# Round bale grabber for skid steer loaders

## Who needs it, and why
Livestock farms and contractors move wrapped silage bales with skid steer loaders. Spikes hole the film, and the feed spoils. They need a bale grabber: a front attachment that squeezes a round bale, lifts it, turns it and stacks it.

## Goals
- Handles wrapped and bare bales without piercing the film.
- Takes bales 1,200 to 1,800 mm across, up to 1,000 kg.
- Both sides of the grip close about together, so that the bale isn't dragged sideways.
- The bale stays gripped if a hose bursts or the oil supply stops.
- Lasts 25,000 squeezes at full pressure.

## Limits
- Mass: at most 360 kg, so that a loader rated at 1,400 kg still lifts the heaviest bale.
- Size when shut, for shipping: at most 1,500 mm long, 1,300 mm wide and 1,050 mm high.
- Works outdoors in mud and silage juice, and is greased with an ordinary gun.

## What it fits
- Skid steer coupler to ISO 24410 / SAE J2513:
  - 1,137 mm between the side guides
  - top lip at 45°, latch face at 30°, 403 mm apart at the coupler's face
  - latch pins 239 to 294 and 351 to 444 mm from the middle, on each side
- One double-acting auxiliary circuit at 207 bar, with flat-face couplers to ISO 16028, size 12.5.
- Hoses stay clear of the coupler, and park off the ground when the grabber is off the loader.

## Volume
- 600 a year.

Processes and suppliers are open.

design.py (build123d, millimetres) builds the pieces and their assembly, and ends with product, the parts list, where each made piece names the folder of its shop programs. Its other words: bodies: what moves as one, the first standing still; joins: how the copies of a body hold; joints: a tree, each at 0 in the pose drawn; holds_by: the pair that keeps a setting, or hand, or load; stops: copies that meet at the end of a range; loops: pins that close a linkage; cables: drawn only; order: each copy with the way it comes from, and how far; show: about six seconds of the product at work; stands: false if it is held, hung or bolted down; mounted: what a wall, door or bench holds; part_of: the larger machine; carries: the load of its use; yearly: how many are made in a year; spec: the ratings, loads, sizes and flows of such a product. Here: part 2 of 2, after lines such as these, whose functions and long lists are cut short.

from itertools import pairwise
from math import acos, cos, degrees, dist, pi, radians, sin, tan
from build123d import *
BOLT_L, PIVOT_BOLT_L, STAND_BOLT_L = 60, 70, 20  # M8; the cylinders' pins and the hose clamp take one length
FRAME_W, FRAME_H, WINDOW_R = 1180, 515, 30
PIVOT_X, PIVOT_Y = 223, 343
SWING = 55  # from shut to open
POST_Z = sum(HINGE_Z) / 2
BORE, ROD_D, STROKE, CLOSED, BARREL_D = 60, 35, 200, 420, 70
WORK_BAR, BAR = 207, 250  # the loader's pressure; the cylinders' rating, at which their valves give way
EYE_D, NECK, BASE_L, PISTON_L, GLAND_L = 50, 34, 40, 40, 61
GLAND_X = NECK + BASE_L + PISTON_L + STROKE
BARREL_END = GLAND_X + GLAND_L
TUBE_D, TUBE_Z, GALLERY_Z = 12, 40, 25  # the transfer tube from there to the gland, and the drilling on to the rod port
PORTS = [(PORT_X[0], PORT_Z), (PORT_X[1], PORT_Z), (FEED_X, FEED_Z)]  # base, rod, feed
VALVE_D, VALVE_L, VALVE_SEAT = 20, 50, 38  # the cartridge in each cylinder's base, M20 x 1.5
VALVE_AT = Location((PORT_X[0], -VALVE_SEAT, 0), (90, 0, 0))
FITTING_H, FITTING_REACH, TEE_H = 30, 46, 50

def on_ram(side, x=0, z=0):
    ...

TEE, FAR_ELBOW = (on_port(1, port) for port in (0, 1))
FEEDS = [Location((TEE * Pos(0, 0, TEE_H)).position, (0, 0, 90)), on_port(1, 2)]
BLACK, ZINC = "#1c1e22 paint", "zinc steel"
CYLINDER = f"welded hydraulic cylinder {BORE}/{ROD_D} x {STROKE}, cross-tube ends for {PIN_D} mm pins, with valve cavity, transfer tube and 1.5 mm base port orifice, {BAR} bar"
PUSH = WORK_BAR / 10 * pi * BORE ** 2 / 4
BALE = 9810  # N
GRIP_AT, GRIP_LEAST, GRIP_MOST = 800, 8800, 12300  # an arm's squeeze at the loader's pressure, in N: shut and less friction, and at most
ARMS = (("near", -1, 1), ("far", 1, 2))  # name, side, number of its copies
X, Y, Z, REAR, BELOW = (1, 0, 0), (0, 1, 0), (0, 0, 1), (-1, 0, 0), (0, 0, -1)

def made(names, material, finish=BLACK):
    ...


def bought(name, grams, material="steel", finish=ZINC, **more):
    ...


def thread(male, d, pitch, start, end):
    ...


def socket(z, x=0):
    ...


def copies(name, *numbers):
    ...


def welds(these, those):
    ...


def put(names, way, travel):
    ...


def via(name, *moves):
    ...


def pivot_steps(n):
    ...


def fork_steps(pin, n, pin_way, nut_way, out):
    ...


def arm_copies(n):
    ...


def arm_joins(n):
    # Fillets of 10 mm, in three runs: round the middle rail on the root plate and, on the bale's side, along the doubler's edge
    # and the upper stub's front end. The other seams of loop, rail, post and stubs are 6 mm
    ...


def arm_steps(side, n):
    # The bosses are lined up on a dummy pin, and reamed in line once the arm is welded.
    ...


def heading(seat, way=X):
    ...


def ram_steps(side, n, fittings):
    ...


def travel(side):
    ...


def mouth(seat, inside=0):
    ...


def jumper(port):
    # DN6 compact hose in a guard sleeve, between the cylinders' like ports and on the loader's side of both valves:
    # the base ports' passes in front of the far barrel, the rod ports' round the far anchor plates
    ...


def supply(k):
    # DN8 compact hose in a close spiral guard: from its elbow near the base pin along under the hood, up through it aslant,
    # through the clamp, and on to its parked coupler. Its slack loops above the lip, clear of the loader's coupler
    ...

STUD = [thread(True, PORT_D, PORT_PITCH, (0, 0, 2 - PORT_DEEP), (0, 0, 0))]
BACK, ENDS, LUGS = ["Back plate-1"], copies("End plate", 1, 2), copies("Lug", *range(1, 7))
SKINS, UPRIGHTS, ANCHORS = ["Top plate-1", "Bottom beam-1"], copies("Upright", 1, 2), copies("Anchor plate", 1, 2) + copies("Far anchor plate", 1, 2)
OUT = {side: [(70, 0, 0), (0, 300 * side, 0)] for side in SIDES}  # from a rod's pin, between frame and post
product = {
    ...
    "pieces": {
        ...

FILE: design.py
        **made(["Stand spring"], "spring steel", "#7a3f28 paint"),
        "Cylinder barrel": bought(CYLINDER, 5400, finish=BLACK, threads=[
            *[socket(z, x) for x, z in PORTS], thread(False, 6, 1, (-EYE_D / 2, 0, 0), (8 - EYE_D / 2, 0, 0)),
            thread(False, VALVE_D, 1.5, VALVE_AT.position, (VALVE_AT * Pos(0, 0, -16)).position)]),

        "Cylinder rod": bought(CYLINDER, 3800, "steel, hard chromed", "chrome", threads=[thread(False, 6, 1, (CLOSED + EYE_D / 2, 0, 0), (CLOSED + EYE_D / 2 - 8, 0, 0))]),
        "Elbow": bought("adjustable hydraulic elbow G 3/8 with O-ring, and swivel end of its hose, 315 bar", 110, threads=STUD),
        "Run tee": bought("adjustable hydraulic run tee G 3/8 male-female with O-ring, and swivel end of hose DN6, 315 bar", 150, threads=[*STUD, socket(TEE_H)]),
        "Port plug": bought("blanking plug G 3/8 with captive NBR seal, hexagon socket 8, 400 bar", 30, threads=STUD),
        "Clamp valve": bought(f"counterbalance cartridge valve M20 x 1.5, 350 bar, 60 l/min, pilot ratio 4.5, set to {BAR} bar", 170,
                              threads=[thread(True, VALVE_D, 1.5, (0, 0, -12), (0, 0, 0))]),
        "Male coupler": bought("flat-face coupler plug ISO 16028 size 12.5 on hose DN8, 250 bar", 350),
        "Female coupler": bought("flat-face coupler socket ISO 16028 size 12.5 on hose DN8, 250 bar", 520),
        "Clamp half": bought("twin hose clamp half DIN 3015-3, 2 x 21.3 mm", 20, "PP", "#a9c4c9 plastic"),
        "Clamp cover": bought("cover plate for twin hose clamp DIN 3015-3", 45),
        "Grommet": bought("rubber grommet for a 56 mm hole, 56 x 50, 10 mm panel", 14, "rubber CR", "#e4e4dc plastic"),
        "Vent plug": bought("barbed push-in plug 10 mm", 1, "LDPE", "white plastic", flexible=True),
        "Bush": bought("flanged wrapped bronze bush 45 x 50 x 40, flange 60, with grease pockets", 140, "bronze", "bronze"),
        "Shim": bought("pivot pin shim 45 x 65 x 1, steel", 14, "steel strip, cold rolled", "steel"),
        "Grease nipple": bought("cone-head grease nipple M6 x 1", 3, threads=[thread(True, 6, 1, (0, 0, -5.5), (0, 0, 0))]),
        "Cross bolt": {"bought": f"ISO4017 M8x{BOLT_L}"},
        "Pivot bolt": {"bought": f"ISO4017 M8x{PIVOT_BOLT_L}"},
        "Lock washer": bought("wedge-locking washer pair M8, DIN 25201-4, 8.7 x 13.5 x 2.5", 2),
        "Clamp bolt": {"bought": f"ISO4017 M8x{BOLT_L}"},
        "Stand bolt": {"bought": f"ISO4017 M8x{STAND_BOLT_L}"},
        "Lock nut": {"bought": "ISO7040 M8"},
    },
    "bodies": {
        "frame": BACK,
        **{f"{name} arm": arm_copies(n) for name, side, n in ARMS},
        "near barrel": ["Cylinder barrel-1", "Clamp valve-1", "Grease nipple-5", "Elbow-1", "Elbow-2", "Port plug-1"],
        "far barrel": ["Cylinder barrel-2", "Clamp valve-2", "Grease nipple-6", "Run tee-1", *copies("Elbow", 3, 4, 5)],
        **{f"{name} rod": [f"Cylinder rod-{n}", f"Grease nipple-{n + 2}"] for name, side, n in ARMS},
    },
    "joins": [  # all welds are MIG, in jigs that line the pins' bores up on dummy pins
        *welds(BACK, SKINS + ENDS + UPRIGHTS + ANCHORS + copies("Side plate", 1, 2) + ["Top lip-1", "Latch plate-1"]),
        *welds(["Front plate-1"], SKINS + ENDS + UPRIGHTS + copies("Lower ear", 1, 2)), *welds(SKINS, ENDS), *welds(LUGS, ["Top plate-1", "Top lip-1"]),
        *welds(UPRIGHTS, SKINS + ANCHORS), *welds(["Latch plate-1"], copies("Side plate", 1, 2)),
        *welds(SKINS[:1], copies("Ear", 1, 2)), *welds(SKINS[1:], copies("Lower ear", 1, 2)),
        *[[f"Pivot collar-{n}", plate, "weld"] for n, plate in enumerate(("Anchor plate-1", "Far anchor plate-2"), 1)],
        *[[f"Ear collar-{n}", f"Ear-{n}", "weld"] for n in (1, 2)],
        *arm_joins(1), *arm_joins(2),
        *[[plug, "Stand spring-1", "press"] for plug in copies("Spring plug", 1, 2)],
        ["Doubler-2", "Lever-4", "weld"], ["Grommet-1", "Top plate-1", "snap"],
        *[[f"{kind} coupler-1", "Top plate-1", "rests"] for kind in ("Male", "Female")],  # parked on their shoulders, each in its hole
    ],
    "joints": [joint for name, side, n in ARMS for joint in (
        {"name": f"{name} swing", "type": "hinge", "on": "frame", "moves": f"{name} arm", "at": (PIVOT_X, side * PIVOT_Y, POST_Z), "axis": (0, 0, side), "range": [0, SWING]},
        {"name": f"{name} swivel", "type": "hinge", "on": "frame", "moves": f"{name} barrel", "at": on_ram(side).position, "axis": Z},  # the rod's pin leads it through 3 to 4 degrees
        {"name": f"{name} stroke", "type": "slide", "on": f"{name} barrel", "moves": f"{name} rod", "at": on_ram(side, BARREL_END).position, "axis": heading(on_ram(side)), "range": [-travel(side), 0],
         "holds_by": [f"Cylinder rod-{n}", f"Cylinder barrel-{n}"]})],
    "loops": [{"between": [f"{name} rod", f"{name} arm"], "at": on_ram(side, CLOSED + STROKE).position, "axis": Z} for name, side, n in ARMS],
    "stops": [stop for name, side, n in ARMS for stop in (
        {"joint": f"{name} swing", "at": 0, "between": [f"Cylinder rod-{n}", f"Cylinder barrel-{n}"]},
        {"joint": f"{name} swing", "at": SWING, "between": [f"Lever-{2 * n}", ANCHORS[2 * n - 1]]})],
    "cables": [jumper(0), jumper(1), supply(0), supply(1)],
    "order": [
        {"put": BACK},
        put(["Bottom beam-1"], X, 100), put(UPRIGHTS, X, 150), put(ANCHORS, X, 170), put(copies("Pivot collar", 1, 2), X, 120),
        put(ENDS[:1], (0, -1, 0), 30), put(ENDS[1:], Y, 30), put(["Front plate-1"], X, 80), put(["Top plate-1"], Z, 100),
        put(["Top lip-1", "Latch plate-1"], REAR, 50), put(copies("Side plate", 1, 2), REAR, 100), put(LUGS, Z, 80),
        put(copies("Lower ear", 1, 2), BELOW, 30), put(copies("Ear", 1, 2), Z, 30), put(copies("Ear collar", 1, 2), Z, 30),
        {"group": "stand", "steps": [{"put": ["Stand spring-1"]}, put(["Spring plug-1"], BELOW, 30), put(["Spring plug-2"], Z, 30)]},
        put(["@stand"], Z, 30), via("Lock washer-1", (0, 0, -80), (300, 0, 0)), via("Stand bolt-1", (0, 0, -80), (300, 0, 0)),
        {"group": "near cylinder", "steps": ram_steps(-1, 1, ["Port plug-1", *copies("Elbow", 1, 2)])}, put(["@near cylinder"], X, 300),
        {"group": "far cylinder", "steps": ram_steps(1, 2, ["Run tee-1", *copies("Elbow", 4, 5)])}, put(["@far cylinder"], X, 300),
        *fork_steps("Base pin-1", 1, [(0, 0, -150)], (0, 0, -25), [(0, -60, 0), (300, 0, 0)]),
        *fork_steps("Base pin-2", 2, [(0, 0, 260)], (0, 0, 45), [(0, -20, 0), (300, 0, 0)]),
        via("Elbow-3", (0, 0, 16), (0, 150, 0), (0, 0, -35), (300, 0, 0)), put(["Grommet-1"], Z, 20), put(copies("Shim", 1, 2), Z, 20),
        *[step for name, side, n in ARMS for step in (
            {"group": f"{name} arm", "steps": arm_steps(side, n)}, put([f"@{name} arm"], X, 300), *pivot_steps(n),
            *fork_steps(f"Cylinder pin-{n}", n + 2, [(0, 0, -115 * side), *OUT[side]], (0, 45 * side, 0), OUT[side]))],
        put(["Clamp half-1"], Z, 30), put(["Clamp half-2"], Z, 30), put(["Clamp cover-1"], Z, 30), put(["Lock washer-2"], Z, 30), put(["Clamp bolt-1"], Z, 65),
        put(["Male coupler-1", "Female coupler-1"], Z, 50),
    ],
    "show": [{"move": {"near swing": SWING, "far swing": SWING}, "seconds": 2.5}, {"move": {"near swing": 14, "far swing": 14}, "seconds": 2},
             {"move": {"near swing": 0, "far swing": 0}, "seconds": 1.5}],
    "carries": [{"on": copies("Middle rail", 1, 2) + copies("Loop", 1, 2), "newtons": BALE},
                {"on": ["Middle rail-1", "Loop-1"], "newtons": GRIP_MOST, "way": (0, -1, 0)}],  # the bale's push, which the locked oil bears
    "spec": {
        "size": [1355, FRAME_W, 950],
        "work": [{"drive": f"{name} stroke", "by": "fluid", "out": f"{name} swing", "travel": SWING, "newtons": GRIP_LEAST * GRIP_AT, "rated": PUSH} for name, side, n in ARMS],
        "loads": [{"in": "Cylinder barrel-1", "bar": BAR}],
        "flows": [{"of": "oil", "bar": BAR, "bore": 6, "in": mouth(feed, 20), "out": out}
                  for feed, port, onward in zip(FEEDS, (TEE, on_ram(1, GLAND_X, GALLERY_Z)), (TEE, FAR_ELBOW)) for out in (port.position, mouth(onward, 20))],
    },
}
